**Who it is for**
- We sell prosthetic hands from a catalogue to limb-fitting clinics and training centres.
- They need a left bionic hand on a demonstration forearm, so that a patient can try it before a socket is made.
- Premium product: function comes before cost, but we still compete on price.
- 1,000 a year.

**What it does**
- Each finger closes on its own. The thumb closes, and also moves across the palm, for key grip and pinch. All of this is powered.
- Two skin electrodes control it, at least 0.75 m from the forearm. A trainer can also switch, open and close it from the forearm.
- The wearer's other hand sets the wrist: at least 150° each way, in steps of 20° or finer, holding 9 N m.

**Targets**
- Finger open to shut, unloaded: 1.2 s
- Force at the pads: 4.4 N per finger, 10.8 N at the thumb
- Power off: the closed hand carries 30 kg, and a straight finger holds 49 N at its pad
- A knock on the back of a finger must not damage its drive
- An 8-hour day with 500 grips per charge

**Size and mass**
- Forearm rim to middle fingertip: 210 mm at most
- Palm without thumb: 95 mm wide at most
- Forearm: 65 mm thick and 180 mm long at most
- Hand with wrist 550 g, everything 850 g at most

**Must fit**
- Our clinics' sockets take a plug 47 mm in diameter and 15 mm long, held by four radial M3 screws at 90°, 8 mm below the rim. The demonstration forearm uses the same joint.
- 7.4 V nominal supply, charged through USB-C

**Surroundings and safety**
- Dry indoor use, held in the hand or stood on a table
- It touches patients: IEC 60601-1 applies, and the hand must be dead while charging
- Clinics' technicians must be able to repair it

# The design

**What the loads ask for**

Three cases size the hand. A straight finger holds 49 N at its pad. The closed hand carries 30 kg, which is 294 N, or 74 N a finger if shared evenly. The thumb pinches with 10.8 N. The first two apply with the power off, so the drives must lock by themselves.

**Six motors, all but one in the palm**

Separate fingers need four motors. The thumb needs two, because key grip and pinch differ in where it stands as well as how far it closes. One motor pulling all the fingers would save mass, but then no finger moves alone.

A motor inside each finger would leave the palm free. The gearmotor is 10 mm across and 30 mm long, and the screw needs 17 mm of stroke. That makes 47 mm, while the first segments have 30 to 40 mm between joints. So the finger motors lie side by side in the palm. The thumb is thick enough to hold its own closing motor.

**A screw that holds without current**

Cords need a brake to carry 30 kg, and a ball screw runs back. An M4 × 0.7 screw in a bronze nut has a lead angle of 3.6° and locks at ordinary greased friction.

In line with its screw, the little finger's motor would end 10 mm below the wrist hub's top face, before any coupling or wires. The hand would grow by at least that, to 200 mm of the 210 allowed. Instead the motor stands beside the screw, with two 25-tooth gears at 10 mm centres.

- Speed: 1500 rpm × 0.7 mm is 17.5 mm/s, and the stroke is 17.3 mm, so 1.0 s.
- Rated push: 24 mN m on the screw at an assumed 24% efficiency gives about 51 N. The current limit allows 130 N.

**From screw to fingertip**

The nut pulls a clevis link, whose pin sits 14.3 mm from the knuckle. A crossed coupling link curls the tip, so the pad of the open middle finger moves 120 mm toward the palm per radian of the knuckle. At 4.4 N that is 0.53 N m, plus 0.02 for the return spring. The link's lever is 12.4 mm there, so the screw needs 44 N, under its rating. With the finger shut the lever falls to 6.5 mm and the need rises to about 69 N. The motor passes its rating briefly, then the screw holds.

With 49 N on the straight finger, the screw carries 49 × 120 / 12.4, or about 470 N. An F3-8M thrust bearing passes it to the frame and keeps it off the gearhead. The tightest section is the screw's M2 tail: 470 N on 2.07 mm² is 227 MPa. A handle centred 38.5 mm in front of the shut knuckle puts 74 × 38.5 / 6.5 = 438 N on its screw, which is less. Soft 303 steel yields near 227 MPa, so the lead screws are 17-4 PH steel aged to H1025, which yields at about 1,000 MPa.

The drive pin lies at the end of a 32° curved slot in the first segment. A blow on the back folds the finger while the pin runs up the slot. A spring at the middle joint opens the tip again.

**A thumb that swings, closes and slips**

The thumb's screw pushes where the fingers' pull. Its pad moves about 0.11 m per radian, so 10.8 N asks for 1.2 N m. The drive gives 0.77 rated and 1.95 at the limit.

The swing uses a 40:1 worm. Its lead angle is 5°, so it locks only while friction stays above about 0.08, which needs a creep test. The wheel sits on a tolerance ring that slips at 1 N m, so forcing the thumb sideways does not break teeth. A folded silicone boot covers the root.

**Frame and skin**

The palm frame and knuckle bar are investment castings in A356. They combine splayed guides, ribs and posts that would waste most of a milled block, and 1,000 a year is few for die-casting tools. Bores and seats are machined afterwards. Nickel gives the guides a hard face.

The frame stands on two legs 13 mm deep. A 49 N fingertip push bends them with 7.6 N m, or 24 MPa at the bracket's screw hole. The 30 kg ask more: 294 N at 33.5 mm in front of the legs' middle is 9.8 N m, and with the direct pull about 34 MPa. The segments are cast too. The pins of the knuckles and middle joints run in bronze bushes.

The back shell is moulded PC-ABS, 1.6 mm thick where it is bare, and the palm shell is glass-filled nylon. A ribbed silicone cover is buttoned on with barbed studs, so it can be replaced.

**A wrist set by the other hand**

A hub turns in two acetal bushes inside a split collar. A push catch moves a steel dog out of one of 23 notches, 15° apart. A friction-only wrist would have no catch, but holding 9 N m at a 20 mm radius with a friction of 0.2 takes a 2,250 N clamp, too stiff to turn by hand. At the dog, 9 N m is 421 N at 21.4 mm, or 195 MPa on a notch face of 1.27 × 1.7 mm in 6061-T6. The ends of the dog's track stop the wrist at ±175°.

**The forearm as socket and battery**

The tube is turned from extruded ABS, and its top takes the standard plug. Two 18650 cells end to end are 130 mm long and would have to pass between the charger board and the power button, which leave 25.4 mm. An 18.4 mm cell would leave 7 mm of that for plugs, leads and a holder. Side by side the pack is 68 mm high and stands above the board. Cradle and base cap are sintered nylon, which needs no tools.

**Wires through a turning joint**

The main board lies under the back shell, with one H-bridge and resettable fuse per motor. Ten cores pass through the hub's 23 mm bore, with slack for the twist, to a plug pair in the tube. The thumb's lead passes the frame in a silicone grommet.

**Putting it together and taking it apart**

Screws, bearings and motors go into the frame first, and a shim sets each screw's end play. Then come the thumb bracket, knuckle bar, board, hub and palm shell. Each finger is pinned at the bench and held by two screws. The cover, thumb, boot and back shell follow, and the collar closes the wrist. Four socket screws and the plug pair free the hand. One set screw frees the swing shaft, and with cover and boot off and its motor's lead unplugged the thumb comes away.

**Check against the brief**

- Hand length: met, 190 mm. Palm width: met, 82 mm and about 83 over the ribs.
- Forearm: met, 156 mm long and 59 mm thick over the buttons.
- Mass: 490 g and 760 g by estimate, without the foot and isolating converter asked for below; to be weighed with them.
- Closing time: met by calculation, 1.0 s unloaded.
- Pad forces: within the current limit at both ends of the finger's travel, but above the motors' rating for a shut finger and for the thumb. To be tested.
- 30 kg and 49 N with power off: calculated, to be proof-loaded. The risk is uneven sharing between fingers, for which the screws' tail nuts and thrust bearings have to be worked out.
- Knocks: missed, as a finger gives only part of the way. The give is 32° near open and shrinks to an estimated 8° at 60° shut. Any further push reaches the screw. The first segment's front opening must reach higher, to clear the link for the slot's full 32° or until the finger meets the palm; the segment's strength at 49 N, and with the 30 kg shared unevenly, has to be worked out again, and knocks that fold an open finger past 32° have to be tested.
- Wrist: range and steps met, ±175° and 15°. Holding 9 N m is calculated for the notch only, so the stress at the dog's root and the hardness it needs have to be worked out, and the hold is to be tested.
- Charge: 8 h at an estimated 0.15 A is 1.2 Ah, and 500 grips of 2 s at 3 A are 0.8 Ah, from 2.6 Ah. To be tested.
- Electrode reach: met, 0.87 m on the shorter lead.
- Trainer's controls: met, with three buttons on the forearm for power, open and close.
- Socket joint: met, with a plug 47 mm across and 15 mm long, and four M3 screws at 90°, 8 mm below the rim.
- 7.4 V and USB-C: met, with two cells in series and a USB-C socket in the tube.
- Safety: missed, for want of isolation. Plugging in the charger cuts hand and electrodes. The charging path is not isolated, so it needs a medical supply. But any phone charger fits, so the charger board must get an isolating converter built for patient protection; its room and heat have to be worked out. IEC 60601-1 is to be tested.
- Surroundings: dry use only, as the finger joints have no seals. Standing on a table is missed, as it tips at about 6°. A removable, wider foot must keep it upright when a button is pressed; its width has to be worked out, within the 90 g left for it and the isolating converter.
- Repair: to be tested with technicians. Fingers and hand unscrew, but many pivot pins are pressed in and the wrist has no quick release.
- Cost: not costed.

**Open points**

Not yet in the model that follows:
- Isolation and foot: no release without them, for safety.
- Finger opening: no release either, while a knock can damage a drive.

design.py (build123d, millimetres) builds the pieces and their assembly, and ends with product, the parts list, where each made piece names the folder of its shop programs. Part 1 of 4:

FILE: design.py
"""Left myoelectric hand with six motors and a passive wrist, on a demonstration forearm with two skin electrodes."""
import cmath
import math
from collections import namedtuple
from functools import cache

from build123d import *


# ---- Forearm. In its own frame the charging socket faces -y and the buttons +y.
FOREARM = Rot(0, 0, -14)
TUBE_D, TUBE_H, TUBE_TOP_D, TUBE_SHOULDER, TUBE_FOOT_R = 57, 156, 53.6, 5, 2
TUBE_BORE, SOCKET_BORE, SOCKET_L = 51, 47.2, 16
SOCKET_SCREW_Z = TUBE_H - 8
BUTTONS = ((16, 126), (12, 98), (12, 72))  # panel hole and height: power, open, close
BUTTON_SEAT = {16: 27, 12: 27.6}
NOTCH_W, NOTCH_H = 10, 4.5
PORT_Z, PORT_D, PORT_FACE, PORT_SCREW = 26.5, 15, 28.2, 10.7
LAMP_X = 4.8
CHARGER_Y, CHARGER_T, CHARGER_W, CHARGER_SPAN, CHARGER_SCREW = -19, 1.6, 32, (-19.5, 29), 16.3
CAP_LIFT, CAP_TOP, CAP_SKIRT, CAP_H, CAP_POST = 0.4, 2, 6.5, 14, (4.5, 8)
TONGUE_X, BEAD_Z, BEAD, SLOT_FLARE = (5.5, 10.3), 12.2, 0.5, 2
CAP_SCREW, CAP_SCREW_Z = Rot(0, 0, 129), 4.2  # on the thumb's side
SPINE_Y, SPINE_T, SPINE_HALF, SPINE_TIE, BRIDGE_H, LEG_POINT = -3, 1.6, 25.1, (-13, 69), 3, 0.5
PACK_W, PACK_T, PACK_H, PACK_Z = 37.6, 19, 68, 64  # two 18650 cells side by side

COLLAR_D, COLLAR_H, COLLAR_BEVEL, COLLAR_TOP_D, COLLAR_TURN = 53, 13, 4, 46.6, 51
SPIGOT_D, SPIGOT_H, FLANGE_T = 47, 15, 0.8
WRIST = Pos(0, 0, TUBE_H)
COLLAR = WRIST * Rot(0, 0, COLLAR_TURN)  # its screws enter from -y
CLAMP_X, CLAMP_Z, CLAMP_SEAT, CLAMP_GAP = 23.9, 5, 6.5, 0.1
CATCH_TURN, CATCH_Z, CATCH_W, CATCH_H, CATCH_R, CATCH_SEAT, CATCH_T = 20, 5.2, 8, 4.6, 0.5, 25.5, 3.3
# The catch is pressed on a bolt, whose dog stands in one of the notches of the hub's skirt
CATCH_TRAVEL, BOLT_W, BOLT_T, BOLT_DROP, BOLT_GRIP, BOLT_PRESS, DOG_W, DOG_T, DOG_TOP, DOG_ROOT = 1.85, 4.8, 1.2, 0.45, 2, 0.03, 1.9, 1.5, 7.6, 0.8
CATCH_SPRINGS, CATCH_SPRING_D, CATCH_WIRE, CATCH_WELL = ((-2.75, 1.1), (2.75, 1.1)), 1.6, 0.2, 2.8
LOCK_STEP, TRACK_R, TRACK_W, SKIRT_Z, SPACER_T = 15, 19.7, 2, 5.9, 1.6
NECK_D, GROOVE_D, BEAD_SPAN, LIP_Z = 42, 44.5, (2.1, 3.3), 10
BUSH_OD, BUSH_ID, BUSH_L, BUSH_FLANGE = 39.4, 37.4, 2.8, 0.8
HUB_SPAN, HUB_FLANGE_Z, HUB_FLANGE_D, HUB_CUP, HUB_BORE, HUB_TOP_T = (-1.5, 13.5), 7.9, 44, 34.4, 23, 2.5
WASHER_T, WAVE_H, WASHER_D = 1, 2.5, (33, 39)
RING_D, RING_PITCH, RING_THREAD, RING_RELIEF, RING_RUN_OUT, RING_FLANGE, RING_BORE, RING_LIP = 40, 0.5, 3.6, 1.1, 0.8, (46, 1), 36.8, 1.2  # the spring's ring nut
COLLAR_FOOT, LIP_D, LEAD_IN, KEY_PIN_D, KEY_PIN_L, KEY_PIN_R = FLANGE_T + 0.1, NECK_D + 0.3, 0.3, 1.5, 6, 21.2
REBATE_ARC, REBATE_H, REBATE_R = 37, 0.6, 25  # in the collar's lower edge, to each side of the catch
WRIST_TRAVEL = 175
TRACK_END = WRIST_TRAVEL + 0.8  # centre of the round end that the dog meets
HUB_D = BUSH_ID - 0.08
HUB_BOLT_D, HUB_BOLTS = 3, [(s * x, y) for s in (-1, 1) for x, y in ((13.7, -4.2), (11, 9.2))]
PALM_Z = TUBE_H + HUB_SPAN[1]

# ---- Skin of the palm: z, little-finger edge, thumb edge, then the depths of the back and of the palm at nine stations across.
STATIONS = (0.95, 0.77, 0.52, 0.25, -0.03, -0.27, -0.53, -0.77, -0.95)
ROUND = tuple(23 * math.sqrt(1 - f * f) for f in STATIONS)
SKIN = (
    (169.3, -23, 23, *ROUND, *ROUND),
    (174, -26, 26.5, 8, 15, 19.5, 22, 22.5, 22, 19.5, 15, 8, 8.5, 16.5, 21, 23, 23.5, 23, 21, 16.5, 8.5),
    (181, -35, 33, 8, 15, 19.5, 21.5, 22, 21.5, 19, 13.5, 6.5, 9.5, 17.5, 22, 24, 24, 24, 23, 19, 11.5),
    (190, -39.5, 36.5, 8, 15.5, 20, 21.5, 22, 21.5, 19.5, 13.5, 6.5, 9, 16, 21, 23, 23, 23, 23, 20.5, 13),
    (205, -41.5, 38.5, 9, 17, 20, 21.5, 21.5, 21, 19.5, 14.5, 6.5, 7, 13, 17, 19, 19, 20, 22, 20.5, 13),
    (222, -42.5, 39.5, 10, 18, 20.3, 21, 21, 20.9, 20.1, 16.5, 7, 6, 11, 13, 13, 14, 16.5, 19, 19, 12),
    (238, -42.5, 39.5, 11, 18, 19.9, 20.5, 20.5, 20.4, 19.6, 16.5, 7, 6, 11, 11, 11, 11, 13, 16, 17.5, 11.5),
    (252, -42.5, 39.5, 13.2, 18, 17.5, 20, 18.5, 19, 16.5, 15, 8, 6, 11, 11, 11, 11, 13, 16, 17.5, 11.5),
    (270, -42.5, 39.5, 13.8, 17, 15, 18.5, 15.5, 17.3, 14.6, 14.2, 8, 6, 11, 11, 11, 11, 13, 16, 17.5, 11.5),
)
WIDEST_Y, PART_Y = 0, -0.4
SHELL_T, COVER_T, LINER_T = 1.5, 1.5, 1.3
SEAM_Y, SEAM_LEAN, BAND_Z, COVER_TOP = -6, 0.36, 181, 231
COVER_ARCH = ((-50, 0.2), (-40, 0.5), (-32, 1.7), (-23, 3.1), (-10, 4.4), (8, 4.8), (28, 4.2), (50, 2.6))  # x, and how far the cover's top edge rises across the palm
# The palm shell ends in a bevelled lip, which follows the knuckles; the deck lies sunk behind it, between two cheeks. Pairs are (x, z).
LIP_LINE = ((-48, 236.2), (-41, 237), (-32, 238.6), (-22, 240.7), (-12, 243), (4, 245.6), (18, 243), (29, 241.4), (45, 241.6))
LIP_W, LIP_LAND, LIP_BEVEL, CHEEK_T = 2.6, 0.7, 1.9, 1.25
DECK_SUNK, DECK_BACK, DECK_SPAN, DECK_FALL, DECK_HOLE = 1.6, -5.5, (-38.4, 35.6), 0.02, (8.8, 10.2)
CHEEK_TOP, CHEEKS = 249, {-1: (7.5, 8.5, 234.6), 1: (1.4, 5, 239.2)}  # beside the little finger and the index: y of the front edge at its top and its foot, and the foot's height
COVER_STUDS = ((20.5, 231), (14.5, 231), (-2, 231), (-19.5, 229.5), (-26, 228), (27, 214), (9, 213), (-9, 213), (-24, 209), (2, 199), (-14, 197), (2, 187), (-14, 185))
EDGE_STUDS, EDGE_STUD_Y = (191, 198, 205, 212, 219), -3.4
STUD_NECK, EDGE_STUD_NECK, STUD_BARB, STUD_NOSE = 3, 2.4, 0.5, 1.2
RIM = ((-48, 255.5), (-41.5, 257.7), (-33, 259.1), (-23.5, 260.3), (-12.5, 263.7), (-3, 263.4), (8.5, 265.3), (20, 263.6), (30, 264.7), (39, 263.2), (45, 261))
RIM_T, RIM_Y, RIM_FALL = 2, -17, 0.25  # the line holds at RIM_Y, and falls toward the palm
RIB_TOP, RIB_PITCH, RIB_R = 228.3, 3.5, 1.25
RIB_ENDS = (37, 37, 16, 3, -4, -9, -12, -14, -15, -16, -16, -17, -17)  # x at which each grip rib runs out
RIDGES = ((30.4, 253), (7.8, 253), (-12.2, 251.5), (-32.6, 248))
MODE_X, MODE_Z, MODE_A, MODE_B, MODE_FACE = -2.3, 237.6, 7, 10, -21.8
MODE_SEAT = -19.8

# ---- Fingers. In a finger's frame x is the knuckle axis, y points to the palm and z along the drive; pairs are (y, z).
Finger = namedtuple("Finger", "knuckle splay yaw length tip bent travel")
FINGERS = {
    "index": Finger((29, -8.5, 261), 2, 0, 34, "long", 0, 78),
    "middle": Finger((8, -8.5, 262.5), 0, 0, 40, "long", 0, 78),
    "ring": Finger((-13.4, -8.5, 259.5), -4, -2, 34, "long", 3.5, 75),
    "little": Finger((-34.2, -3, 255), -5, -4, 30, "short", 3.5, 76),
}
LEAN = 13  # of the open first segment
GROUND_PIN, DRIVE_PIN, DRIVE_DATUM = (-2.5, 6), (13, 6), (11.5, -14)
CURL_PIN = {"long": (6.1, 1.9), "short": (6.6, 2)}  # the little finger curls less, to clear the palm
SLOT_ARC, CHANNEL, FORK_HALF, EAR_GAP, PLAY = 32, 4.3, 6.4, 2.5, 0.15
EAR_BLEND, LUG_BLEND, NOTCH_HALF, RAMP_HALF = 0.5, 0.35, 3.3, 2.6
PIVOT_D, PIN_D, RUN, PIN_GRIP, BUSH_D, BUSH_GRIP, BUSH_SINK = 2.5, 2, 0.05, 0.02, 3.5, 0.02, 2.9
PIVOT_SEAT, PIN_SEAT = PIVOT_D - PIN_GRIP, PIN_D - PIN_GRIP  # press seats for m6 dowels
LINK_T, LINK_W, EYE_R, CHANNEL_BACK = 3, 3, 2.1, -2.55
# The drive link is a clevis on a tongue of its plunger. The pin and the tongue's shoulder count from the drive's datum.
CLEVIS_W, CLEVIS_GAP, CLEVIS_SLOT, CLEVIS_HEAD, CLEVIS_FACES, CLEVIS_BLEND, CLEVIS_NECK_R = 5.8, 3, 11, (8, 4.4), (-1.8, 1.2), 1.6, 1
CLEVIS_PIN, TONGUE_SHOULDER, TONGUE_W, TONGUE_R = 2.5, -1, 6.6, 3
COIL_R, COIL_WIRE, COILS, COIL_PITCH, SPRING_LEG, LEG_ANGLES = 3, (0.4, 0.8), 10, 0.41, 6, (-1, 40)  # flat wire, wound on edge
ARBOR_D, ARBOR_BORE, ARBOR_L = 4.9, 3.6, 4.7  # inside the coil
# Rows of a limb: z, half width, back, front.
TIP_ROWS = {
    "long": ((3, 6.9, -3.7, 12.2), (9, 6.8, -2.7, 13), (17, 6.1, 0, 13.9), (24, 5.9, 2.2, 15), (28, 5.9, 3.8, 16.4), (34, 5.7, 7.6, 19.4), (39, 5.1, 11.2, 21.8), (42, 4.2, 13.8, 22.3), (44, 2.8, 16, 21.5), (44.9, 0.8, 18.2, 19.8)),
    "short": ((3, 6.8, -3.7, 12), (9, 6.5, -2.6, 13), (15, 5.8, 0.8, 14.6), (19, 5.4, 3.4, 16.5), (24, 5, 9, 20.3), (27.6, 4.2, 13.4, 22.6), (30, 2.8, 17, 22.6), (31, 0.8, 19.8, 21.4)),
}
# Line between the metal back and the pad; a third number is a corner's radius.
NAIL = {"long": ((-9, 7), (2.6, 9, 2.5), (7.3, 27, 12), (17.2, 42.4, 3), (22, 45.6)), "short": ((-9, 7), (2.6, 9, 2.5), (7.2, 19, 8), (18.5, 29, 3), (24, 31.6))}
PAD_BASE = ((-9, 4.2), (30, 12.4))
BONE = {"long": ((-1.8, 6), (9.5, 8), (11.6, 26), (18.5, 38), (15, 40), (5.5, 26)), "short": ((-1.8, 6), (9.5, 8), (11.8, 17.5), (18.6, 24.4), (16, 27.8), (5, 18))}
PAD_KEYS = {"long": ((6.5, 13.4, 3.6), (8, 20, 3), (9.8, 26.5, 2.2), (14.6, 35.6, 2)), "short": ((6.9, 13, 3.4), (10, 18.6, 2.4), (15.6, 24.2, 2))}  # holes through the blade: y, z, diameter
BLOCK_BACK, BLOCK_FRONT, BLOCK_FOOT, BLOCK_SCREWS, LUG_HALF = -3.2, 3.8, -15.5, (-7.5, -12.5), 1.6

# ---- Screw drive, five alike. Heights are from a datum in the plunger's head, run out
GEAR_M, GEAR_Z, GEAR_W, GEAR_HUB, GEAR_HUB_D, BACKLASH, GEAR_PLAY = 0.4, 25, 3, 0.2, 6, 0.04, 0.04
CENTRES = GEAR_M * GEAR_Z
# A guide: bore, outside, its plunger's length and stroke, and the turn of its key from +y. The thumb's lets a thrust bearing through.
Guide = namedtuple("Guide", "d od plunger stroke turn")
FINGER_GUIDE, THUMB_GUIDE = Guide(7.5, 9.4, 25.4, 17.3, 0), Guide(8.1, 9.7, 29, 13.6, 90)
GUIDE_TOP = -13.5
PLUNGER_HEAD, PLUNGER_SLOT, NUT_L, CORE_END = 2.6, 2.6, 22.6, -2
FORK_PIN_HALF, FORK_PIN_STEP, FORK_PIN_EDGE = 3.4, 2.5, 0.1  # the pin fills the fork, and still enters the guide
SCREW_D, LEAD, NUT_CORE, SCREW_TOP, SCREW_END, SCREW_COLLAR = 4, 0.7, 3.4, -21.4, -57.6, (4.3, 0.4)
BEARING_TOP, DRIVE_FOOT, MOTOR_FACE = -44, -51.5, -48.5
FLANGE_SEAT = 7.3  # the floor of a finger's guide, where its bush's flange lies
THRUST_D, THRUST_W, THRUST_WASHER, THRUST_SEAT = 8, 3.5, 1, 8.1  # F3-8M thrust ball bearing
KEY_D, KEY_PITCH, KEY_HEAD, KEY_DOG, KEY_FOOT = 2.5, 0.35, (3.8, 0.7), 2, 3  # the key stands KEY_FOOT over the plunger's lower end
KEY_WALL, KEY_SHY, KEY_REACH, KEYWAY_DEPTH, OVERRUN = 2, 0.15, 0.75, 1.1, 0.2  # from the guide's bore; the keyway's ends are the drive's stops
MOTOR_D, MOTOR_L, NOSE_D, NOSE_PITCH, NOSE_L, SHAFT_D, SHAFT_FLAT, SHAFT_L = 10, 30, 6, 0.5, 2.8, 3, 1, 6.5
SHIM_D, SHIM_T, SCREW_PLAY = 6, 0.3, 0.05  # DIN 988 shims of 0.1 to 0.5 are picked for each drive, to an end play of 0.03 to 0.08
GEAR_FOOT = DRIVE_FOOT - SHIM_T - GEAR_HUB - GEAR_W
END_PLAY, GEAR_WASHER = 0.1, 1  # the washer spans the run-out of the tail's thread
JOURNAL_END, FLAT_END = GEAR_FOOT - SCREW_PLAY, DRIVE_FOOT + 0.3

# ---- Frame and main board
WEB_Y, WEB_T, RIB_BACK, LEG_BACK, POST_BACK, POST_TOP, POST_W, POST_SCREWS = 3, 2, -3.5, -10, -5.8, 234, 7.2, (221.3, 230.7)
POSTS = (18, -1, -21)
FOOT = ((11.2, LEG_BACK), (15.6, LEG_BACK, 1), (18.4, -5, 2), (18.4, 4.5, 2), (14, 12.2, 2), (8.4, 12.2, 1), (8.4, -3.6), (11.2, -3.6))  # (x, y), on the hub
LEG_SIDE = ((WEB_Y, PALM_Z), (-5, PALM_Z), (LEG_BACK, 176), (LEG_BACK, 196.5), (-6, 199.8), (WEB_Y, 199.8))  # (y, z)
FOOT_TOP, HEEL_TOP, TOOL_WAY_X, TOOL_WAY_D = 176, 178.5, 8, 8.8  # the tools for the two inner drives pass through the feet
POST_DOWELS = [(x, sum(POST_SCREWS) / 2) for x in POSTS[::2]]
BAR_FRONT, BAR_BACK, BAR_LEG_BACK, BAR_FOOT = -7.3, -15.3, -12.8, 217.8
BOARD_Y, BOARD_T = -13.6, 1
BOARD_SCREWS = ((17.5, 192), (-17.5, 194.5), (17.7, 215), (-19.8, 215))
BOARD_EDGE = ((-17.5, 179.5, 1), (17.5, 179.5, 1), (22, 188, 1), (22, 199.5, 1), (14.5, 199.5, 1), (14.5, 210.5, 1), (25.5, 210.5, 1), (25.5, 231, 1), (2.5, 231, 1),
              (2.5, 241.5, 1), (-7, 241.5, 1), (-7, 231, 1), (-24, 231, 1), (-24, 190, 1))
LINER_SCREWS, LINER_SEAT = ((17.7, 214), (-1, 207), (-18.4, 208)), 9
SHELL_SCREWS, SHELL_SEAT, BAND_SCREW_Z = ((18.6, 249), (-23, 248)), -9.3, 174
WINDOW_X, WINDOW_Z, WINDOW_W, WINDOW_H, GROMMET_L, GROMMET_GRIP = 17.7, 205, 4.4, 10.2, 8.5, 0.5  # passes a JST SH 8 plug
GROMMET_AT = (WINDOW_X, (RIB_BACK + WEB_Y + WEB_T / 2) / 2, WINDOW_Z)

# ---- Thumb. Its frames are like a finger's.
SWING_X, SWING_Y = 20, 20
THUMB_ROOT, THUMB_TILT, THUMB_OPEN, THUMB_TRAVEL, SWING_TRAVEL = (35.7, 26.5, 188), 13, 32, 50, 90
CARRIER = Pos(THUMB_ROOT) * Rot(-THUMB_TILT, 0, 0) * Rot(0, 0, 90)
BARREL = CARRIER * Rot(THUMB_OPEN, 0, 0)
BARREL_ROWS, BARREL_T = ((-5, 9.9, -12, 12), (20, 9.9, -12, 12), (44, 9.8, -11.6, 11.7), (58.5, 9.8, -11.3, 11.7)), 1.2
TIP_PIVOT, PUSH_PIN, PUSH_HEAD, SIDE_SCREW = (8.2, 64), (-12.2, 1.5), (3.4, 1), (-0.6, 44.2)
STUD_AT, STUD_X, STUD_D, STUD_H, STUD_L, LEAD_TIE = (-0.6, 26), 8.2, 3.5, 1.6, 3.5, (-4.3, 15.5)  # under the sleeve
ROOT_EDGE, ROOT_OPENING, ROOT_BLEND = 0.8, (4.6, 19), 4  # the barrel's side walls reach past the root pivot
TIE_PIN, ROOT_PIN, THUMB_PLUNGER, THUMB_DATUM = (-5.7, -0.5), (6.3, 2.8), (-5, 55.5), 64.7
TIE_X, TIE_T, TIE_W, TIE_SLOT, LUG_X, SIDE_SEAT, STOCK = 5.6, 1.5, (2.6, 3.6), (-10, -2.3), 6.8, 8, 0.4
THUMB_ROWS = ((-3, 8.7, -14.6, 4), (2, 8.7, -13.8, 5), (6, 8.7, -12.6, 5.4), (11, 8.6, -10.4, 5.3), (17, 7.9, -8.3, 4.4), (21, 6.8, -7.5, 3.1), (25, 4.6, -6.4, 0.9), (27, 1, -3.9, -1.9))
THUMB_HEEL, THUMB_CHEEK, CHEEK_X = 3.4, (-8.4, -3.2, -2.4), 7.35  # the cheeks that reach down between the tip's pivots: back, front, foot
THUMB_PAD = ((9, 4.4), (1, 4.4), (-5, 7.3, 2), (-4.9, 14, 20), (-4.2, 30), (9, 30))
THUMB_PAD_KEYS = ((-1.6, 9.6, 3), (-1.8, 15, 3), (-2.7, 20.3, 2.2))
# The boot leaves the palm as an oval cuff, fans out round the bend in three folds, and runs on up the barrel as a smooth sleeve.
CUFF_AT, CUFF_HEADING, CUFF_L, CUFF_W, CUFF_H, CUFF_FULLNESS = (13.5, 3.7, 189.6), 60, 15, 14.7, 17.8, 2.2
# Crests of the folds, every 45 degrees from behind the thumb over the top.
CRESTS = (((36, 10, 190), (31, 14, 204.5), (21, 18.5, 211.5), (10, 24, 205.5), (7, 30, 190.5), (12, 30.5, 176.5), (23.5, 26.5, 171), (33, 16.5, 177)),
          ((38, 12, 190), (32.5, 17, 204), (23, 21.5, 211), (14.5, 28.5, 206), (14.5, 36, 192), (20, 36.5, 179), (30, 30, 174.5), (37, 18.5, 179)),
          ((40.5, 13.5, 190.5), (35, 19, 204), (26, 24.5, 210.5), (21, 33, 206), (23.5, 41, 193), (29.5, 40, 181), (37.5, 31.5, 176.5), (41, 20, 180.5)))
FOLD_DEPTH, FOLD_ROUND, SLEEVE_BLEND, SLEEVE_FULLNESS = 2.4, 0.2, 0.8, 2.7
# Sections of the sleeve in the barrel's frame: y, z, tilt, half width, half depth and wall.
SLEEVE_ROWS = ((1.1, 11.5, 30, 13.2, 17.3, 1), (0.9, 20, 13, 12.1, 14.9, 1.3), (0.1, 28, 0, 11.3, 13.4, 1.5), (0.1, 33.5, 0, 11.2, 13.2, 1.8))
BOOT_T, CUFF_T, BOOT_FLANGE, BOOT_FLANGE_T = 0.7, 1, 2, 0.75  # the flange lies in a rebate under the palm cover
WHEEL_Z, WHEEL_W, WHEEL_WRAP, THROAT_DEPTH, WORM_D, WORM_Z = 40, 4, 1.2, 0.08, 4.6, 182
SLIP_SEAT, SLIP_BORE, SLIP_GRIP = 6, 7, 0.04  # tolerance ring 6 x 4
WORM_LEAD_ANGLE = math.degrees(math.asin(GEAR_M / WORM_D))
WHEEL_D = GEAR_M * WHEEL_Z / math.cos(math.radians(WORM_LEAD_ANGLE))
WORM_LEAD = math.pi * WHEEL_D / WHEEL_Z
WORM_Y = SWING_Y - (WHEEL_D + WORM_D) / 2
WORM_HUB, WORM_COLLAR, WORM_HALF, WORM_END, SWING_FACE = -8.8, -4.6, 3.5, 7, -11.9  # along the worm, from the swing axis
WORM_NECK, WORM_SOCKET, WORM_FLOAT, WORM_BEARINGS, JOURNAL_PLAY = (-4, -2.4), 3.8, 0.15, (4.6, 2), 0.04
MOUNT_D, MOUNT_FLANGE_D, MOUNT_THREAD, MOUNT_RECESS, MOUNT_NOSE, WORM_BUSH_D, WORM_BUSH_FLANGE = 9, 10.6, 4.2, 4.2, 5.8, 3.5, (4.6, 0.7)
SWING_D, SWING_BUSH_D, SWING_FLANGE_D, SWING_FLANGE_T, SWING_HEAD, SWING_NECK = 4, 5.5, 7.5, 0.8, (5.5, 1), (3.2, 2.2)
JAWS, JAW_T, JAW_R, COLUMN_Y, BRACKET_SCREWS = (179, 193.4), 2.8, 5, 15.3, ((17.5, 179.5), (17.5, 186.3))
BRACKET_DOWELS, SWING_STOP, CARRIER_D, SET_SCREW_Z = ((17.5, 182.9), (17.5, 194)), (6, -2.6, 2), 8, 186
SWING_SHAFT_D = SWING_D - 0.03
BRACKET_SPAN = JAWS[0] - JAW_T, JAWS[1] + JAW_T
CARRIER_SPAN = JAWS[0] + SWING_FLANGE_T + END_PLAY / 2, JAWS[1] - SWING_FLANGE_T - END_PLAY / 2

ELECTRODE = (18, 27, 9.5)
ELECTRODES = (Pos(95.3, -193.7, 0) * Rot(0, 0, -26), Pos(119.5, -203, 9) * Rot(0, -90, 0))
INLINE_PLUGS = (Pos(20, -91, 6) * Rot(0, 0, -11) * Rot(0, 90, 0), Pos(39.5, -107, 2.2) * Rot(0, 0, -50))


# ---- Shapes that many pieces use
UP = (Align.CENTER, Align.CENTER, Align.MIN)
CUT, KEEP = Mode.SUBTRACT, Mode.INTERSECT
PITCH = {1.6: 0.35, 2: 0.4, 2.5: 0.45, 3: 0.5, SCREW_D: LEAD, NOSE_D: NOSE_PITCH, MOUNT_D: NOSE_PITCH}
Bore = namedtuple("Bore", "at along d depth how thread sink fine", defaults=("drill", 0, 0, 0))  # how: drill, ream or tap; fine: a fine thread's pitch


def pitch_of(bore):
    return bore.fine or PITCH.get(bore.d)


def block(x0, x1, y0, y1, z0, z1):
    return Solid.make_box(abs(x1 - x0), abs(y1 - y0), abs(z1 - z0), Plane((min(x0, x1), min(y0, y1), min(z0, z1))))


def rod(d, at, along, length, end_d=None):
    """A cylinder, or with end_d a cone."""
    plane = Plane(at, z_dir=along)
    return Solid.make_cylinder(d / 2, length, plane) if end_d is None else Solid.make_cone(d / 2, end_d / 2, length, plane)


def outline(*corners):
    """A face through corners (u, v) or (u, v, radius)."""
    points, ends, edges = [Vector(c[0], c[1]) for c in corners], [], []
    for k, (corner, p) in enumerate(zip(corners, points)):
        if len(corner) < 3:
            ends.append((p, p))
            continue
        a, b = (points[k - 1] - p).normalized(), (points[(k + 1) % len(points)] - p).normalized()
        half = math.acos(a.dot(b)) / 2
        ends.append((p + a * (corner[2] / math.tan(half)), p + b * (corner[2] / math.tan(half))))
        edges.append(Edge.make_three_point_arc(ends[-1][0], p + (a + b).normalized() * (corner[2] / math.sin(half) - corner[2]), ends[-1][1]))
    edges += [Edge.make_line(ends[k - 1][1], ends[k][0]) for k in range(len(ends))]
    face = Face(Wire.combine(edges)[0])
    return face if face.normal_at().Z > 0 else -face


def belt(*wheels):
    """The face inside a belt laid anticlockwise round wheels (u, v, radius)."""
    centres = [complex(u, v) for u, v, _ in wheels]
    point = lambda k, angle: Vector((p := centres[k] + cmath.rect(wheels[k][2], angle)).real, p.imag)
    leave = [cmath.phase(centres[k] - centres[k - 1]) - math.acos((wheels[k - 1][2] - wheels[k][2]) / abs(centres[k] - centres[k - 1])) for k in range(len(wheels))]
    edges = []
    for k, on in enumerate(leave):
        wrap = (leave[(k + 1) % len(leave)] - on) % math.tau
        edges += [Edge.make_line(point(k - 1, on), point(k, on)), Edge.make_three_point_arc(point(k, on), point(k, on + wrap / 2), point(k, on + wrap))]
    return Face(Wire(edges))


def along_x(face, x0, x1=None):
    """A face drawn in (y, z), from x0 to x1, or x0 to each side."""
    x0, x1 = (-x0, x0) if x1 is None else (x0, x1)
    return Solid.extrude(Plane.YZ.offset(x0) * face, (x1 - x0, 0, 0))


def blended(prism, radius):
    """A prism along x, with the edges of both its faces rounded."""
    return prism.fillet(radius, prism.edges().filter_by(Axis.X, reverse=True))


def along_y(face, y0, y1):
    """A face drawn in (x, z), from y0 to y1."""
    return Solid.extrude(Plane.XZ.offset(-y0) * face, (0, y1 - y0, 0))


def along_z(face, z0, z1):
    return Solid.extrude(Plane.XY.offset(z0) * face, (0, 0, z1 - z0))


def bored(bores):
    """What drills, reamers, taps and countersinks take away. A thread of 0 runs the whole depth."""
    tools = []
    for b in bores:
        r, lip = b.d / 2, max(b.sink - b.d, 0) / 2
        core = r - pitch_of(b) / 2 if b.thread else r
        profile = [(0, 0), (r + lip, 0)] + [(r, lip)] * bool(lip) + [(r, b.thread), (core, b.thread)] * bool(b.thread) + [(core, b.depth), (0, b.depth + 0.6 * core)]
        tools.append(Plane(b.at, z_dir=b.along) * Solid.revolve(Plane.XZ * outline(*profile), 360, Axis.Z))
    return tools


def cross_bore(pin, d, half, lead_in=0.3):
    """A reamed hole along x through a limb, countersunk on the side from which its pin comes."""
    return Bore((half, *pin), (-1, 0, 0), d, 2 * half + 0.4, "ream", sink=round(d + 2 * lead_in, 1) * bool(lead_in))


BUSH_SEAT = cross_bore((0, 0), BUSH_D, CHANNEL - PLAY)


def spot(place, *point):
    return (place * Pos(*point)).position


def way(place, *direction):
    return spot(place, *direction) - place.position


def flexed(point, angle):
    """A (y, z) point turned toward the palm."""
    p = complex(*point) * cmath.rect(1, -math.radians(angle))
    return p.real, p.imag


def eased(rows, steps, s):
    """The row at s along curves that pass through the given rows, so many steps apart, and never overshoot them."""
    rates = [[(v - u) / h for u, v in zip(a, b)] for a, b, h in zip(rows, rows[1:], steps)]
    slopes, k = [rates[0], *([2 * p * q / (p + q) if p * q > 0 else 0 for p, q in zip(a, b)] for a, b in zip(rates, rates[1:])), rates[-1]], 0
    while k < len(steps) - 1 and s > steps[k]:
        s, k = s - steps[k], k + 1
    t, h = s / steps[k], steps[k]
    return [(1 + 2 * t) * (1 - t) ** 2 * a + t * (1 - t) ** 2 * h * p + t * t * (3 - 2 * t) * b + t * t * (t - 1) * h * q for a, b, p, q in zip(rows[k], rows[k + 1], slopes[k], slopes[k + 1])]


@cache
def limb(rows, fullness=2.5, widest=0.5, count=22):
    """A smooth solid along z through rows (z, half width, back, front). fullness 2 is an ellipse; widest counts from the back."""
    steps = [math.hypot(b[0] - a[0], max(abs(v - u) for u, v in zip(a[1:], b[1:]))) for a, b in zip(rows, rows[1:])]
    unit = [(math.sin(t), math.cos(t)) for t in (math.tau * (k + 0.5) / 20 for k in range(20))]
    unit = [(u / (r := (abs(u) ** fullness + abs(v) ** fullness) ** (1 / fullness)), v / r) for u, v in unit]
    sections = []
    for z, half, back, front in (eased(rows, steps, k * sum(steps) / (count - 1)) for k in range(count)):
        mid = back + widest * (front - back)
        points = [Vector(half * u, mid + v * (front - mid if v > 0 else mid - back), z) for u, v in unit]
        sections.append(Wire([Edge.make_spline(points, periodic=True, parameters=list(range(21)))]))
    return Solid.make_loft(sections)


def hoop(points):
    return Wire([Edge.make_spline([Vector(p) for p in points], periodic=True, parameters=list(range(len(points) + 1)))])


ROUND_STEPS = [k / 24 for k in range(24)]


def oval(place, half_x, half_y, fullness=2):
    """A ring from -x over +y; fullness 2 is an ellipse."""
    unit = [(-math.cos(math.tau * share), math.sin(math.tau * share)) for share in ROUND_STEPS]
    return hoop([spot(place, half_x * u / (r := (abs(u) ** fullness + abs(v) ** fullness) ** (1 / fullness)), half_y * v / r, 0) for u, v in unit])


def skin_line(z, side):
    """The skin at one height, from the thumb edge across the back (side -1) or the palm (side 1)."""
    _, left, right, *depths = eased(SKIN, [b[0] - a[0] for a, b in zip(SKIN, SKIN[1:])], z - SKIN[0][0])
    across = [Vector((left + right) / 2 + f * (right - left) / 2, side * y, z) for f, y in zip(STATIONS, depths[9:] if side > 0 else depths[:9])]
    return Edge.make_spline([Vector(right, WIDEST_Y, z), *across, Vector(left, WIDEST_Y, z)], [Vector(-0.03, side, 0), Vector(-0.03, -side, 0)], scale=False)


@cache
def skin_grid():
    heights = [SKIN[0][0] + (SKIN[-1][0] - SKIN[0][0]) * k / 21 for k in range(22)]
    return [[skin_line(z, side).positions([k / 20 for k in range(21)]) for side in (-1, 1)] for z in heights]


@cache
def skin(depth=0.0):
    """The palm as one solid, so far under its skin."""
    grid, sections = skin_grid(), []
    for i, level in enumerate(grid):
        edges, shift = [], Vector(0, 0, 0.02 * depth * ((i == len(grid) - 1) - (i == 0)))
        for half, side in ((0, -1), (1, 1)):
            row, points = level[half], []
            for k, p in enumerate(row):
                run = (row[k + 1] - row[k - 1]).normalized() if 0 < k < 20 else Vector(0, side if k == 0 else -side, 0)
                out = Vector(run.Y, -run.X, 0) * side
                rise = grid[min(i + 1, len(grid) - 1)][half][k] - grid[max(i - 1, 0)][half][k]
                points.append(p + shift - out * (depth * math.hypot(1, rise.dot(out) / rise.Z)))
            step = (points[1] - points[0]).length, (points[-1] - points[-2]).length
            edges.append(Edge.make_spline(points, [Vector(-0.03, side, 0) * step[0], Vector(-0.03, -side, 0) * step[1]], parameters=list(range(21)), scale=False))
        sections.append(Wire(edges))
    return Solid.make_loft(sections)


def hit(solid, start, direction):
    """Where a line from outside first meets a solid, and the normal there."""
    return min(solid.find_intersection_points(Axis(start, direction)), key=lambda found: (found[0] - Vector(start)).length)


def gear_face(teeth, pitch_d, thicker=0.0, higher=0.0):
    """Involute teeth of module GEAR_M, 20 degrees, one tooth on +x; each flank may stand so much thicker, and the tip so much higher."""
    r, pressure = pitch_d / 2, math.radians(20)
    base, root, tip = r * math.cos(pressure), r - 1.25 * GEAR_M, r + GEAR_M + higher
    involute = lambda a: math.tan(a) - a
    half = lambda at: math.pi / teeth / 2 - BACKLASH / pitch_d + thicker / r + involute(pressure) - involute(math.acos(min(base / at, 1)))
    point = lambda at, angle: Vector(at * math.cos(angle), at * math.sin(angle))
    edges = []
    for k in range(teeth):
        a = math.tau * k / teeth
        rising, falling = [point(at, a - half(at)) for at in (root, r, tip)], [point(at, a + half(at)) for at in (tip, r, root)]
        edges += [Edge.make_three_point_arc(*rising), Edge.make_line(rising[2], falling[0]), Edge.make_three_point_arc(*falling),
                  Edge.make_line(falling[2], point(root, a + math.tau / teeth - half(root)))]
    return Face(Wire(edges))


# ---- Where the links stand
Pose = namedtuple("Pose", "base first outer coupler link plunger drive")


def aimed(a, b):
    """A place at the (y, z) point a, with z toward b."""
    return Pos(0, *a) * Rot(-math.degrees(math.atan2(b[0] - a[0], b[1] - a[1])), 0, 0)


def coupler_length(f):
    return abs(complex(*flexed((0, f.length), LEAN)) + complex(*CURL_PIN[f.tip]) - complex(*GROUND_PIN))


def pose(f):
    """The crossed four-bar and the slider of one finger."""
    base = Pos(f.knuckle) * Rot(0, f.splay, 0) * Rot(0, 0, f.yaw)
    middle, arm = flexed((0, f.length), LEAN + f.bent), complex(*CURL_PIN[f.tip])
    span = complex(*GROUND_PIN) - complex(*middle)
    angle = cmath.phase(span) + math.acos((abs(span) ** 2 + abs(arm) ** 2 - coupler_length(f) ** 2) / (2 * abs(span) * abs(arm)))
    curl, pin = complex(*middle) + cmath.rect(abs(arm), angle), flexed(DRIVE_PIN, f.bent)
    plunger = (DRIVE_DATUM[0], pin[1] - math.sqrt(DRIVE_LINK ** 2 - (pin[0] - DRIVE_DATUM[0]) ** 2))
    return Pose(base, base * aimed((0, 0), middle), base * Pos(0, *middle) * Rot(math.degrees(angle - cmath.phase(arm)), 0, 0), base * aimed(GROUND_PIN, (curl.real, curl.imag)),
                base * aimed(plunger, pin), base * Pos(0, plunger[0], plunger[1] - CLEVIS_PIN), Pos(spot(base, 0, *DRIVE_DATUM)) * Rot(0, f.splay, 0))


DRIVE_LINK = math.dist((DRIVE_DATUM[0], DRIVE_DATUM[1] + CLEVIS_PIN), DRIVE_PIN)
POSES = {name: pose(f) for name, f in FINGERS.items()}
PUSH_AT, TIE_AT = [(TIP_PIVOT[0] + y, TIP_PIVOT[1] + z) for y, z in (PUSH_PIN, TIE_PIN)]
ROOT_AT = flexed(ROOT_PIN, THUMB_OPEN)
PUSH_LINK, TIE_LINK = math.dist(THUMB_PLUNGER, PUSH_AT), math.dist(ROOT_AT, TIE_AT)
THUMB = Pose(CARRIER, BARREL, BARREL * Pos(0, *TIP_PIVOT), BARREL * aimed(ROOT_AT, TIE_AT), BARREL * aimed(THUMB_PLUNGER, PUSH_AT),
             BARREL * Pos(0, *THUMB_PLUNGER) * Rot(0, 0, 180), BARREL * Pos(0, THUMB_PLUNGER[0], THUMB_DATUM) * Rot(0, 0, 180))
DIGITS = {**POSES, "thumb": THUMB}
SWING = Pos(SWING_X, SWING_Y, 0)
WORM = Pos(SWING_X, WORM_Y, WORM_Z) * Rot(0, 90, 0)  # z along the worm
CATCH = Rot(0, 0, CATCH_TURN) * Pos(0, -CATCH_SEAT, CATCH_Z) * Rot(90, 0, 0)  # on the collar
CATCH_OUT = way(COLLAR * CATCH, 0, 0, 1)
LOCK_TURN = COLLAR_TURN + CATCH_TURN - 90  # the hub's middle notch faces the catch
MAIN_BOARD = Pos(0, BOARD_Y, 0) * Rot(90, 0, 0)
CHARGER = FOREARM * Pos(0, CHARGER_Y + CHARGER_T, PORT_Z) * Rot(90, 0, 0)


# ---- Covers of the palm
def under_wave(line, y=0.0, fall=0.0):
    """All that lies below a curve through (x, z), which holds at y and falls toward the palm."""
    wave = Edge.make_spline([Vector(x, z) for x, z in line])
    corners = [wave @ 1, Vector(line[-1][0], 150), Vector(line[0][0], 150), wave @ 0]
    face, slope = Plane.XZ.offset(-y) * Face(Wire([wave, *(Edge.make_line(a, b) for a, b in zip(corners, corners[1:]))])), Vector(0, 1, -fall)
    return Solid.extrude(Pos(slope * -40) * face, slope * 100)


def wave_height(line, x):
    return Edge.make_spline([Vector(*point) for point in line]).find_intersection_points(Axis((x, 0, 0), (0, 1, 0)))[0].Y


def under_rim(lift=0.0):
    """All that lies below the wavy line of the knuckles."""
    return under_wave([(x, z + lift) for x, z in RIM], RIM_Y, RIM_FALL)


def cover_zone():
    """Where silicone lies on the shells: the palm, the sides and a band round the wrist. The seams on the sides stand square to the skin."""
    side = outline((-39, 160), (39, 160), (39, COVER_TOP + 8), (13, COVER_TOP + 8), (3, COVER_TOP, 4), (-39, COVER_TOP))
    seam = outline((-70, BAND_Z), (SEAM_Y, BAND_Z, 9), (SEAM_Y, COVER_TOP + 0.3, 7.5), (2, COVER_TOP + 0.3), (2, COVER_TOP + 2), (-70, COVER_TOP + 2))
    bare = [Solid.extrude(Pos(0, SEAM_LEAN * (abs(edge) - 2), 0) * (Plane.YZ * seam), (math.copysign(60, edge), -60 * SEAM_LEAN, 0)) & block(-60, 60, -50, 1, 160, 280) for edge in SKIN[-1][1:3]]
    return (along_x(side, 48) & under_wave([(x, COVER_TOP + rise) for x, rise in COVER_ARCH])).cut(*bare)


def shell_corners():
    """The back shell's edges fall away round the index and little knuckles, to the cheeks of the palm shell."""
    return [along_x(outline((BAR_FRONT, 275), (BAR_FRONT, 259, 3), (-2, 255, 6), (3, 238), (3, 275)), 20, 60),
            along_x(outline((-9.8, 275), (-9.8, 254.2, 2), (-3.4, CHEEK_TOP + 0.3, 5), (3, CHEEK_TOP), (3, 275)), -60, -20)]


def mode_window():
    """The oval hole of the mode button, and the seat of its flange."""
    ring = lambda y, more: Wire.make_ellipse(MODE_B + more, MODE_A + more, Plane((MODE_X, y, MODE_Z), (0, 0, 1), (0, 1, 0)))
    return Solid.make_loft([ring(MODE_FACE - 1, 0), ring(MODE_SEAT + 1, 0)]), Solid.make_loft([ring(MODE_SEAT, 1.3), ring(MODE_SEAT + 3, 1.4)])


@cache
def cover_studs(side):
    """Where each stud comes through the palm shell (side 0) or an edge of the back shell (1 or -1): the point inside, the wall's normal, the way out, and the neck's diameter."""
    out = Vector(side, 0, 0) if side else Vector(0, 1, 0)
    places = [Vector(0, EDGE_STUD_Y, z) for z in EDGE_STUDS] if side else [Vector(x, 0, z) for x, z in COVER_STUDS]
    return [(*hit(skin(COVER_T + LINER_T), at + out * 60, -out), out, EDGE_STUD_NECK if side else STUD_NECK) for at in places]


def stud_holes(side):
    return [rod(neck, at - out, out, LINER_T + 2.4, neck + 0.1) for at, _, out, neck in cover_studs(side)]


def cover_stud(at, normal, out, neck):
    rim = neck / 2 / normal.dot(out) + STUD_BARB
    barb = Solid.revolve(Plane.XZ * outline((0, 0), (rim, 0, 0.2), (rim, 0.4), (neck / 2 - 0.3, STUD_NOSE), (0, STUD_NOSE)), 360, Axis.Z)
    return rod(neck, at - out * 0.5, out, (LINER_T + COVER_T / 2) / normal.dot(out) + 0.5).fuse(Plane(at, z_dir=-normal) * barb)

def back_shell_outside():
    """The back shell before it is hollowed."""
    with BuildPart() as shell:
        add(skin())
        add(cover_zone().cut(skin(COVER_T)), mode=CUT)
        for x, z in RIDGES:
            low, high = (hit(skin(), (x, -60, z + dz), (0, 1, 0))[0] + Vector(0, 1.7, 0) for dz in (-3.6, 3.6))
            length = (high - low).length
            add(Plane(low, x_dir=(high - low).cross(Vector(1, 0, 0)), z_dir=high - low) * Solid.revolve(Plane.XZ * outline((0, -2.4), (2.4, -2.4, 2.3), (2.4, length + 2.4, 2.3), (0, length + 2.4)), 360, Axis.Z))
        for y, more in ((MODE_FACE, 1.1), (MODE_FACE + 4, 4.4)):
            with BuildSketch(Plane.XZ.offset(-y)), Locations((MODE_X, MODE_Z)):
                Ellipse(MODE_A + more, MODE_B + more)
        loft()
    return shell.part


def knuckle_relief():
    """The back shell thins to the cheek's wall where the closed little finger passes"""
    inner = SKIN[-1][1] + CHEEK_T
    return along_z(outline((inner - 0.1, 1), (inner + 0.25, -4), (inner + 3, -8), (inner + 3, 1)), CHEEK_TOP - 3, CHEEK_TOP + 6)


def back_shell_room():
    """The back shell's hollow, which steps in under the silicone."""
    edge = ((20, 182.6), (26.2, 183.8), (29.3, 186.2), (32.1, 190), (34.2, 205), (35.1, 221), (35.1, COVER_TOP + 1.5), (50, COVER_TOP + 1.5), (50, 160),
            (-50, 160), (-50, COVER_TOP + 1.5), (-36.5, COVER_TOP + 1.5), (-36.5, 221), (-35.2, 205), (-33, 190), (-30.4, 186.2), (-26.7, 183.8), (-20.6, 182.6))
    step = Solid.extrude_taper(Plane.XZ.offset(25) * outline(*edge), (0, 30, 0), 0.7)
    with BuildPart() as room:
        add(skin(SHELL_T + 0.1))
        add(step.cut(skin(COVER_T + LINER_T)), mode=CUT)
        add(knuckle_relief())
    return room.part


def under_skin(x, z, depth):
    """How far it is from the seats of the shell's screws to a depth under the skin."""
    return SHELL_SEAT - hit(skin(), (x, -60, z), (0, 1, 0))[0].Y - depth


def back_shell_bosses():
    """Two bosses behind the knuckle bar and a screw well under the wrist band"""
    return [rod(4.8, (x, SHELL_SEAT, z), (0, -1, 0), under_skin(x, z, 0.9), 5.1) for x, z in SHELL_SCREWS] + [
        rod(6.6, (0, SHELL_SEAT - 2, BAND_SCREW_Z), (0, -1, 0), 9, 7)]


def back_shell_holes():
    """The pilots of the bosses, and the well with its hole."""
    return ([rod(1.8, (x, SHELL_SEAT, z), (0, -1, 0), under_skin(x, z, SHELL_T + 0.1), 1.66) for x, z in SHELL_SCREWS],
            [rod(2.3, (0, SHELL_SEAT - 2, BAND_SCREW_Z), (0, -1, 0), 2), rod(4.3, (0, SHELL_SEAT - 3.3, BAND_SCREW_Z), (0, -1, 0), 12, 4.8)])


def make_back_shell():
    with BuildPart() as shell:
        add(back_shell_outside())
        add(back_shell_room(), mode=CUT)
        add(under_rim(), mode=KEEP)
        add([block(-60, 60, PART_Y, 40, 160, 280), *shell_corners()], mode=CUT)
        add(back_shell_bosses())
        for tools in (mode_window(), *back_shell_holes(), stud_holes(1) + stud_holes(-1)):
            add(tools, mode=CUT)
    return shell.part


def make_mode_button():
    """z points out of the shell, from the seat of its flange."""
    with BuildPart() as button:
        with BuildSketch():
            Ellipse(MODE_A, MODE_B)
        extrude(amount=MODE_SEAT - MODE_FACE)
        with BuildSketch():
            Ellipse(MODE_A + 1.1, MODE_B + 1.1)
        extrude(amount=-0.8)
        with BuildSketch(Plane.XY.offset(-0.8)):  # a diaphragm with a stem over the switch
            Ellipse(MODE_A - 1.2, MODE_B - 1.2)
        extrude(amount=1.6, mode=CUT)
        add(rod(3.4, (0, 0, 0.8), (0, 0, -1), 4.1, 3))
    return button.part


def under_lip(drop=0.0):
    return under_wave([(x, z - drop) for x, z in LIP_LINE], 0, DECK_FALL)


@cache
def lip_stations():
    """From the thumb edge across the palm: a point on the skin at the lip's height, the way in, and the lip's width, which narrows into the cheeks."""
    line, stations = skin_line(LIP_LINE[-1][1], 1), []
    for share in (k / 32 for k in range(33)):
        at, run = line @ share, line % share
        stations.append((Vector(at.X, at.Y, wave_height(LIP_LINE, at.X) - DECK_FALL * at.Y), Vector(-run.Y, run.X, 0), CHEEK_T + (LIP_W - CHEEK_T) * run.X ** 2))
    return stations


def lip_bevel():
    sections = []
    for at, inward, width in lip_stations():
        foot, slope = at - Vector(0, 0, LIP_BEVEL), inward * (width - LIP_LAND) + Vector(0, 0, LIP_BEVEL)
        sections.append(Wire.make_polygon([foot - slope / 2, foot + slope * 1.5, at - inward * 2 + Vector(0, 0, 1)]))
    return Solid.make_loft(sections)


def cheek(side):
    upper, lower, foot = CHEEKS[side]
    return along_x(outline((-3, foot - 4), (lower + 4, foot - 4), (lower + 4, foot), (lower, foot, 3.5), (upper, CHEEK_TOP, 2.2), (-3, CHEEK_TOP + 0.2)), side * 30, side * 50)


def within_lip(share=1.0):
    """All that lies behind the lip's inner face (share 1) or its outer one (share 0), with draft."""
    def edge(z, more):
        points = [Vector(at.X, at.Y, z) + inward * share * (width + more) for at, inward, width in lip_stations()]
        points = [points[0] - Vector(0, 7), *points, points[-1] - Vector(0, 7)]
        return Wire([Edge.make_spline(points), Edge.make_line(points[-1], points[0])])

    return Solid.make_loft([edge(COVER_TOP, 0.25), edge(COVER_TOP + 36, -0.4)])


def palm_shell_outside():
    with BuildPart() as shell:
        add(skin())
        add(block(-60, 60, PART_Y, 40, PALM_Z, 255).fuse(block(*DECK_SPAN, DECK_BACK, PART_Y, COVER_TOP + 2, 255)), mode=KEEP)
        add(cover_zone().cut(skin(COVER_T)), mode=CUT)
        add(under_lip().cut(lip_bevel()).fuse(*map(cheek, CHEEKS)), mode=KEEP)
        add(within_lip().cut(under_lip(DECK_SUNK)), mode=CUT)
    return shell.part


def palm_shell_room():
    with BuildPart() as room:
        add(skin(COVER_T + LINER_T))
        add(under_lip(DECK_SUNK + LINER_T), mode=KEEP)
        add([rod(6.6, (x, LINER_SEAT, z), (0, 1, 0), 16, 7.2) for x, z in LINER_SCREWS], mode=CUT)
    return room.part


def palm_shell_openings():
    """The thumb's notch, three screw wells and the ways to the key screws, all under silicone"""
    wells = [rod(d, (x, LINER_SEAT + y, z), (0, 1, 0), length, end) for x, z in LINER_SCREWS for d, y, length, end in ((2.3, 0, 2, None), (4.3, LINER_T, 16, 4.9))]
    return [along_y(outline((7, 174.5, 4), (60, 174.5), (60, 207), (7, 207, 10)), PART_Y, 40), *wells, *(rod(5.8, spot(seat, 0, 0, -1.5), (0, 1, 0), 12, 6.2) for seat in FINGER_KEYS)]


def deck_holes():
    """Round each plunger, and longer toward the knuckle, where its link leans."""
    width, length = DECK_HOLE
    places = [spot(p.drive, 0, (width - length) / 2, wave_height(LIP_LINE, p.drive.position.X) - DECK_SUNK - p.drive.position.Z) for p in POSES.values()]
    return [Pos(at) * Solid.extrude_taper(Pos(0, 0, -3) * belt((0, (width - length) / 2, width / 2), (0, (length - width) / 2, width / 2)), (0, 0, 5), -1) for at in places]


def make_palm_shell():
    with BuildPart() as shell:
        add(palm_shell_outside())
        add(palm_shell_room(), mode=CUT)
        add(palm_shell_openings() + deck_holes() + stud_holes(0), mode=CUT)
    return shell.part


def grip_rib(z, end, arch):
    """A half-round rib from the little-finger edge across the palm, with a share of the top edge's arch; both ends sink into the skin."""
    line = skin_line(z, 1)
    start, rings = next(k / 100 for k in range(100) if (line @ (k / 100)).X < end), []
    count = round(line.length * (0.99 - start) / 3.5)
    for k in range(count + 1):
        at = start + (0.99 - start) * k / count
        raised = skin_line(z + arch * wave_height(COVER_ARCH, (line @ at).X), 1)
        run = raised % at
        inward = Vector(-run.Y, run.X, 0)
        rings.append(Wire.make_circle(RIB_R, Plane(raised @ at + inward * (1.6 if k in (0, count) else 0.25), inward, run)))
    return Solid.make_loft(rings)


def palm_cover_outside():
    with BuildPart() as cover:
        add(skin())
        add([grip_rib(RIB_TOP - k * RIB_PITCH, end, 1 - k / len(RIB_ENDS)) for k, end in enumerate(RIB_ENDS)])
        add(cover_zone(), mode=KEEP)
    return cover.part


def cuff_ring(along=0.0, more=0.0):
    ahead = Vector(1, 0, 0).rotate(Axis.Z, CUFF_HEADING)
    return oval(Plane(Vector(CUFF_AT) + ahead * along, Vector(0, 0, 1).cross(ahead), ahead).location, CUFF_W + more, CUFF_H + more, CUFF_FULLNESS)


def boot_hole(more=0.0):
    return Solid.extrude(Face(cuff_ring(0, more)), Vector(2 * CUFF_L, 0, 0).rotate(Axis.Z, CUFF_HEADING))


def boot_rebate():
    return boot_hole(BOOT_FLANGE) & skin(COVER_T - BOOT_FLANGE_T)


def make_palm_cover():
    with BuildPart() as cover:
        add(palm_cover_outside())
        for tool in (boot_rebate(), boot_hole(), skin(COVER_T)):
            add(tool, mode=CUT)
        add([cover_stud(*stud) for side in (0, 1, -1) for stud in cover_studs(side)])
    return cover.part


@cache
def fold_rings():
    """The cuff's end, then crests and valleys in turn: round each, its points with the ways out of the boot and along it."""
    def stations(ring):
        points, found = ring.positions(ROUND_STEPS), []
        centre = sum(points, Vector()) / len(points)
        for p, share in zip(points, ROUND_STEPS):
            ahead = (ring % share).cross(p - centre).normalized()
            found.append((p, ahead.cross(ring % share), ahead))
        return found

    rings = [stations(cuff_ring(CUFF_L)), stations(hoop(CRESTS[0]))]
    for crest in (stations(hoop(row)) for row in CRESTS[1:]):
        between = [[a + b for a, b in zip(*pair)] for pair in zip(rings[-1], crest)]
        rings += [[(p / 2 - out.normalized() * FOLD_DEPTH, out.normalized(), ahead.normalized()) for p, out, ahead in between], crest]
    return rings


def boot_line(stations, root, sleeve, share):
    """One line along the boot, so far through its wall: the points of the cuff, of each fold's bend, and of the sleeve. A fold is rounder where it has more room."""
    points, out, ahead = zip(*stations, (sleeve[0], *stations[-1][1:]))
    pitch = [(b - a).dot((ahead[k] + ahead[k + 1]).normalized()) for k, (a, b) in enumerate(zip(points[1:], points[2:-1]), 1)]
    wall, room = share * BOOT_T, [a + b for a, b in zip(pitch[:1] + pitch, pitch + pitch[-1:])]
    radii = [0, *((-1) ** k * max(FOLD_ROUND * width, 0.8 * BOOT_T) + BOOT_T / 2 for k, width in enumerate(room)), 0]
    centres, flanks = [p - n * r for p, n, r in zip(points, out, radii)], []
    for k, (a, b) in enumerate(zip(centres, centres[1:])):
        step = complex(*((b - a).dot((ways[k] + ways[k + 1]).normalized()) for ways in (out, ahead)))
        flanks.append(cmath.phase(step * -1j) + math.asin((radii[k] - radii[k + 1]) / abs(step)))
    bends = [[centres[k] + (out[k] * math.cos(t) + ahead[k] * math.sin(t)) * (radii[k] - wall) for t in (a + (b - a) * i / 4 for i in range(5))] for k, (a, b) in enumerate(zip(flanks, flanks[1:]), 1)]
    run = [bends[-1][-1], *sleeve]
    steps = [(b - a).length for a, b in zip(run, run[1:])]
    cuff = [p - out[0] * (share * CUFF_T) for p in (root, points[0] + ahead[0] * wall)]
    return [cuff, *bends, [Vector(*eased(run, steps, sum(steps) * k / 12)) for k in range(1, 13)]]


def boot_body(share=0.0):
    """All that lies inside the boot's outer (share 0) or inner (share 1) face."""
    section = lambda y, z, tilt, width, depth, wall: oval(BARREL * Pos(0, y, z) * Rot(tilt, 0, 0), width - share * wall, depth - share * wall, SLEEVE_FULLNESS).positions(ROUND_STEPS[-1:] + ROUND_STEPS[:-1])
    lines = [boot_line(*line, share) for line in zip(zip(*fold_rings()), cuff_ring(1 - share / 2).positions(ROUND_STEPS), zip(*(section(*row) for row in SLEEVE_ROWS)))]
    y, z, tilt, width, depth, wall = SLEEVE_ROWS[-1]
    blend = [(SLEEVE_BLEND * math.sin(t), SLEEVE_BLEND * (1 - math.cos(t))) for t in map(math.radians, (10, 35, 60, 80))]
    mouth = [hoop(section(y, z + on, tilt, width - less, depth - less, wall - less)) for on, less in blend]
    bands = [[hoop(points) for points in zip(*band)] for band in zip(*lines)] + [mouth]
    lofts = bands + [[a[-1], b[0]] for a, b in zip(bands, bands[1:])]
    return Solid(Shell([Face(bands[0][0]), *(face for rings in lofts for face in Shell.make_loft(rings).faces()), Face(bands[-1][-1])]))


def make_thumb_boot():
    """One moulding from the palm to the barrel. Only its mouth grips the barrel, so folds and sleeve give together as the thumb moves."""
    with BuildPart() as boot:
        add(boot_body())
        add(boot_rebate())
        for tool in (boot_body(1), skin(COVER_T)):
            add(tool, mode=CUT)
    return boot.part


# ---- Fingers
def first_segment_bores(length):
    return [cross_bore((0, 0), PIVOT_SEAT, 7.2, 0.4), cross_bore((0, length), PIVOT_D, FORK_HALF, 0.2)]


def first_segment_cores(length):
    """The channel with the notch at the knuckle, the open top, and the window in the front."""
    wall = CHANNEL_BACK  # the return spring bears here
    channel = along_z(outline((-CHANNEL, wall, 1.8), (CHANNEL, wall, 1.8), (CHANNEL, 20), (-CHANNEL, 20)), -30, length + 30)
    lower = channel & along_x(outline((-9, -30), (19, -30), (19, 11), (12.6, 11), (9.3, length - 15), (-9, length - 15)), 9)
    notch = 0.25 * length + 5.2
    # Room for the coupling link; in the little finger its fork reaches past the notch
    ramp = along_x(outline((wall - 1, 0), (0, 0), (0, notch + 5), (wall, notch + 5), (wall - 1, notch)), RAMP_HALF if length > 30 else NOTCH_HALF)
    lower = lower.fuse(block(-CHANNEL, CHANNEL, -9, 3, -30, 5), block(-NOTCH_HALF, NOTCH_HALF, -9, 3, -30, notch), block(-2, 2, 3, 19, -30, 12), ramp).clean()
    upper = (channel & block(-9, 9, -9, 19, length - 15, length + 30)).fuse(block(-CHANNEL, CHANNEL, -9, 3, length - 3.8, length + 30)).clean()
    return lower, upper, along_y(outline((-2, 13.3, 0.6), (2, 13.3, 0.6), (2, 16.8, 0.6), (-2, 16.8, 0.6)), 9, 40) if length > 30 else None


def make_first_segment(length, machined=True):
    """Origin on the knuckle, z toward the middle joint."""
    rows = ((-5, 7.1, -5.4, 16), (3, 7.2, -5.4, 16), (11, 6.9, -4.9, 15.4), (0.6 * length, 6.3, -4.4, 12.8), (length - 6, 6.7, -4.2, 11), (length - 3, 6.6, -4, 10.5))
    pin = flexed(DRIVE_PIN, -LEAN)
    with BuildPart() as segment:
        add(limb(rows, 3.4, 0.4, 12))
        add(along_x(outline((-3.3, -3.4, 3.6), (2.4, -3.4, 4), (8, 4, 5), (14.5, 6.5, 2.5), (17, 12), (14, length - 16), (6, length - 12, 6), (2.5, length - 3.8), (-3.2, length - 3.8), (-7, length - 11), (-7, 10)), 9), mode=KEEP)
        add(blended(along_x(belt((0, length, 3.1), (0.8, length - 6, 2.4)), FORK_HALF), EAR_BLEND))
        add([core for core in first_segment_cores(length) if core], mode=CUT)
        with BuildSketch(Plane.YZ):  # a blow folds the finger while the drive pin runs up this slot
            SlotArc(Edge.make_three_point_arc(pin, flexed(pin, -SLOT_ARC / 2), flexed(pin, -SLOT_ARC)), PIN_D + 0.2)
        extrude(amount=9, both=True, mode=CUT)
        if machined:
            add(bored(first_segment_bores(length)), mode=CUT)
    return segment.part


def spring_leg(side, length=SPRING_LEG):
    """A point along the return spring's lower (-1) or upper (1) leg."""
    return Vector(side * COILS * COIL_PITCH / 2, *flexed((-COIL_R, side * length), LEG_ANGLES[side > 0]))


def outer_bores(kind):
    """The curl pin's hole is countersunk on both sides."""
    curl = cross_bore(CURL_PIN[kind], PIN_SEAT, CHANNEL - PLAY)
    return [BUSH_SEAT, curl, curl._replace(at=(PLAY - CHANNEL, *CURL_PIN[kind]), along=(1, 0, 0), depth=1, how="drill", d=PIN_D - 0.2),
            Bore(spring_leg(1, 1.5), spring_leg(1, 1) - spring_leg(1, 0), 1, SPRING_LEG - 1)]


def pad_zone(kind):
    return along_x(outline(*PAD_BASE, (30, NAIL[kind][-1][1]), *NAIL[kind][::-1]), 9)


def ear_gap():
    return along_x(outline((-9, -20), (16, -20), (16, 4.6), (-9, 3.6)), EAR_GAP)


def outer_ears(kind):
    return along_x(belt((0, 0, 3), (*CURL_PIN[kind], 2.3), (7.6, 8, 1), (-0.6, 8, 1)), CHANNEL - PLAY)


def pad_keys(holes):
    return [rod(d, (-CHANNEL, y, z), (1, 0, 0), 2 * CHANNEL) for y, z, d in holes]


def outer_bone(kind):
    """The ears of an outer segment, and the blade through whose holes its pad is keyed."""
    with BuildPart() as bone:
        add(outer_ears(kind))
        add(along_x(outline(*BONE[kind]), 2))
        add([ear_gap(), *pad_keys(PAD_KEYS[kind])], mode=CUT)
    return bone.part


def fingertip(kind):
    return limb(TIP_ROWS[kind], 2.5, 0.47)


def make_outer_segment(kind, machined=True):
    """Origin on the middle joint, standing as in the open hand."""
    with BuildPart() as segment:
        add(fingertip(kind))
        add(along_x(outline(*NAIL[kind], (-9, 50)), 9), mode=KEEP)
        add(outer_bone(kind))
        if machined:
            add(bored(outer_bores(kind)), mode=CUT)
    return segment.part


def make_finger_pad(kind):
    with BuildPart() as pad:
        add(fingertip(kind))
        add(pad_zone(kind), mode=KEEP)
        add(outer_bone(kind), mode=CUT)
    return pad.part
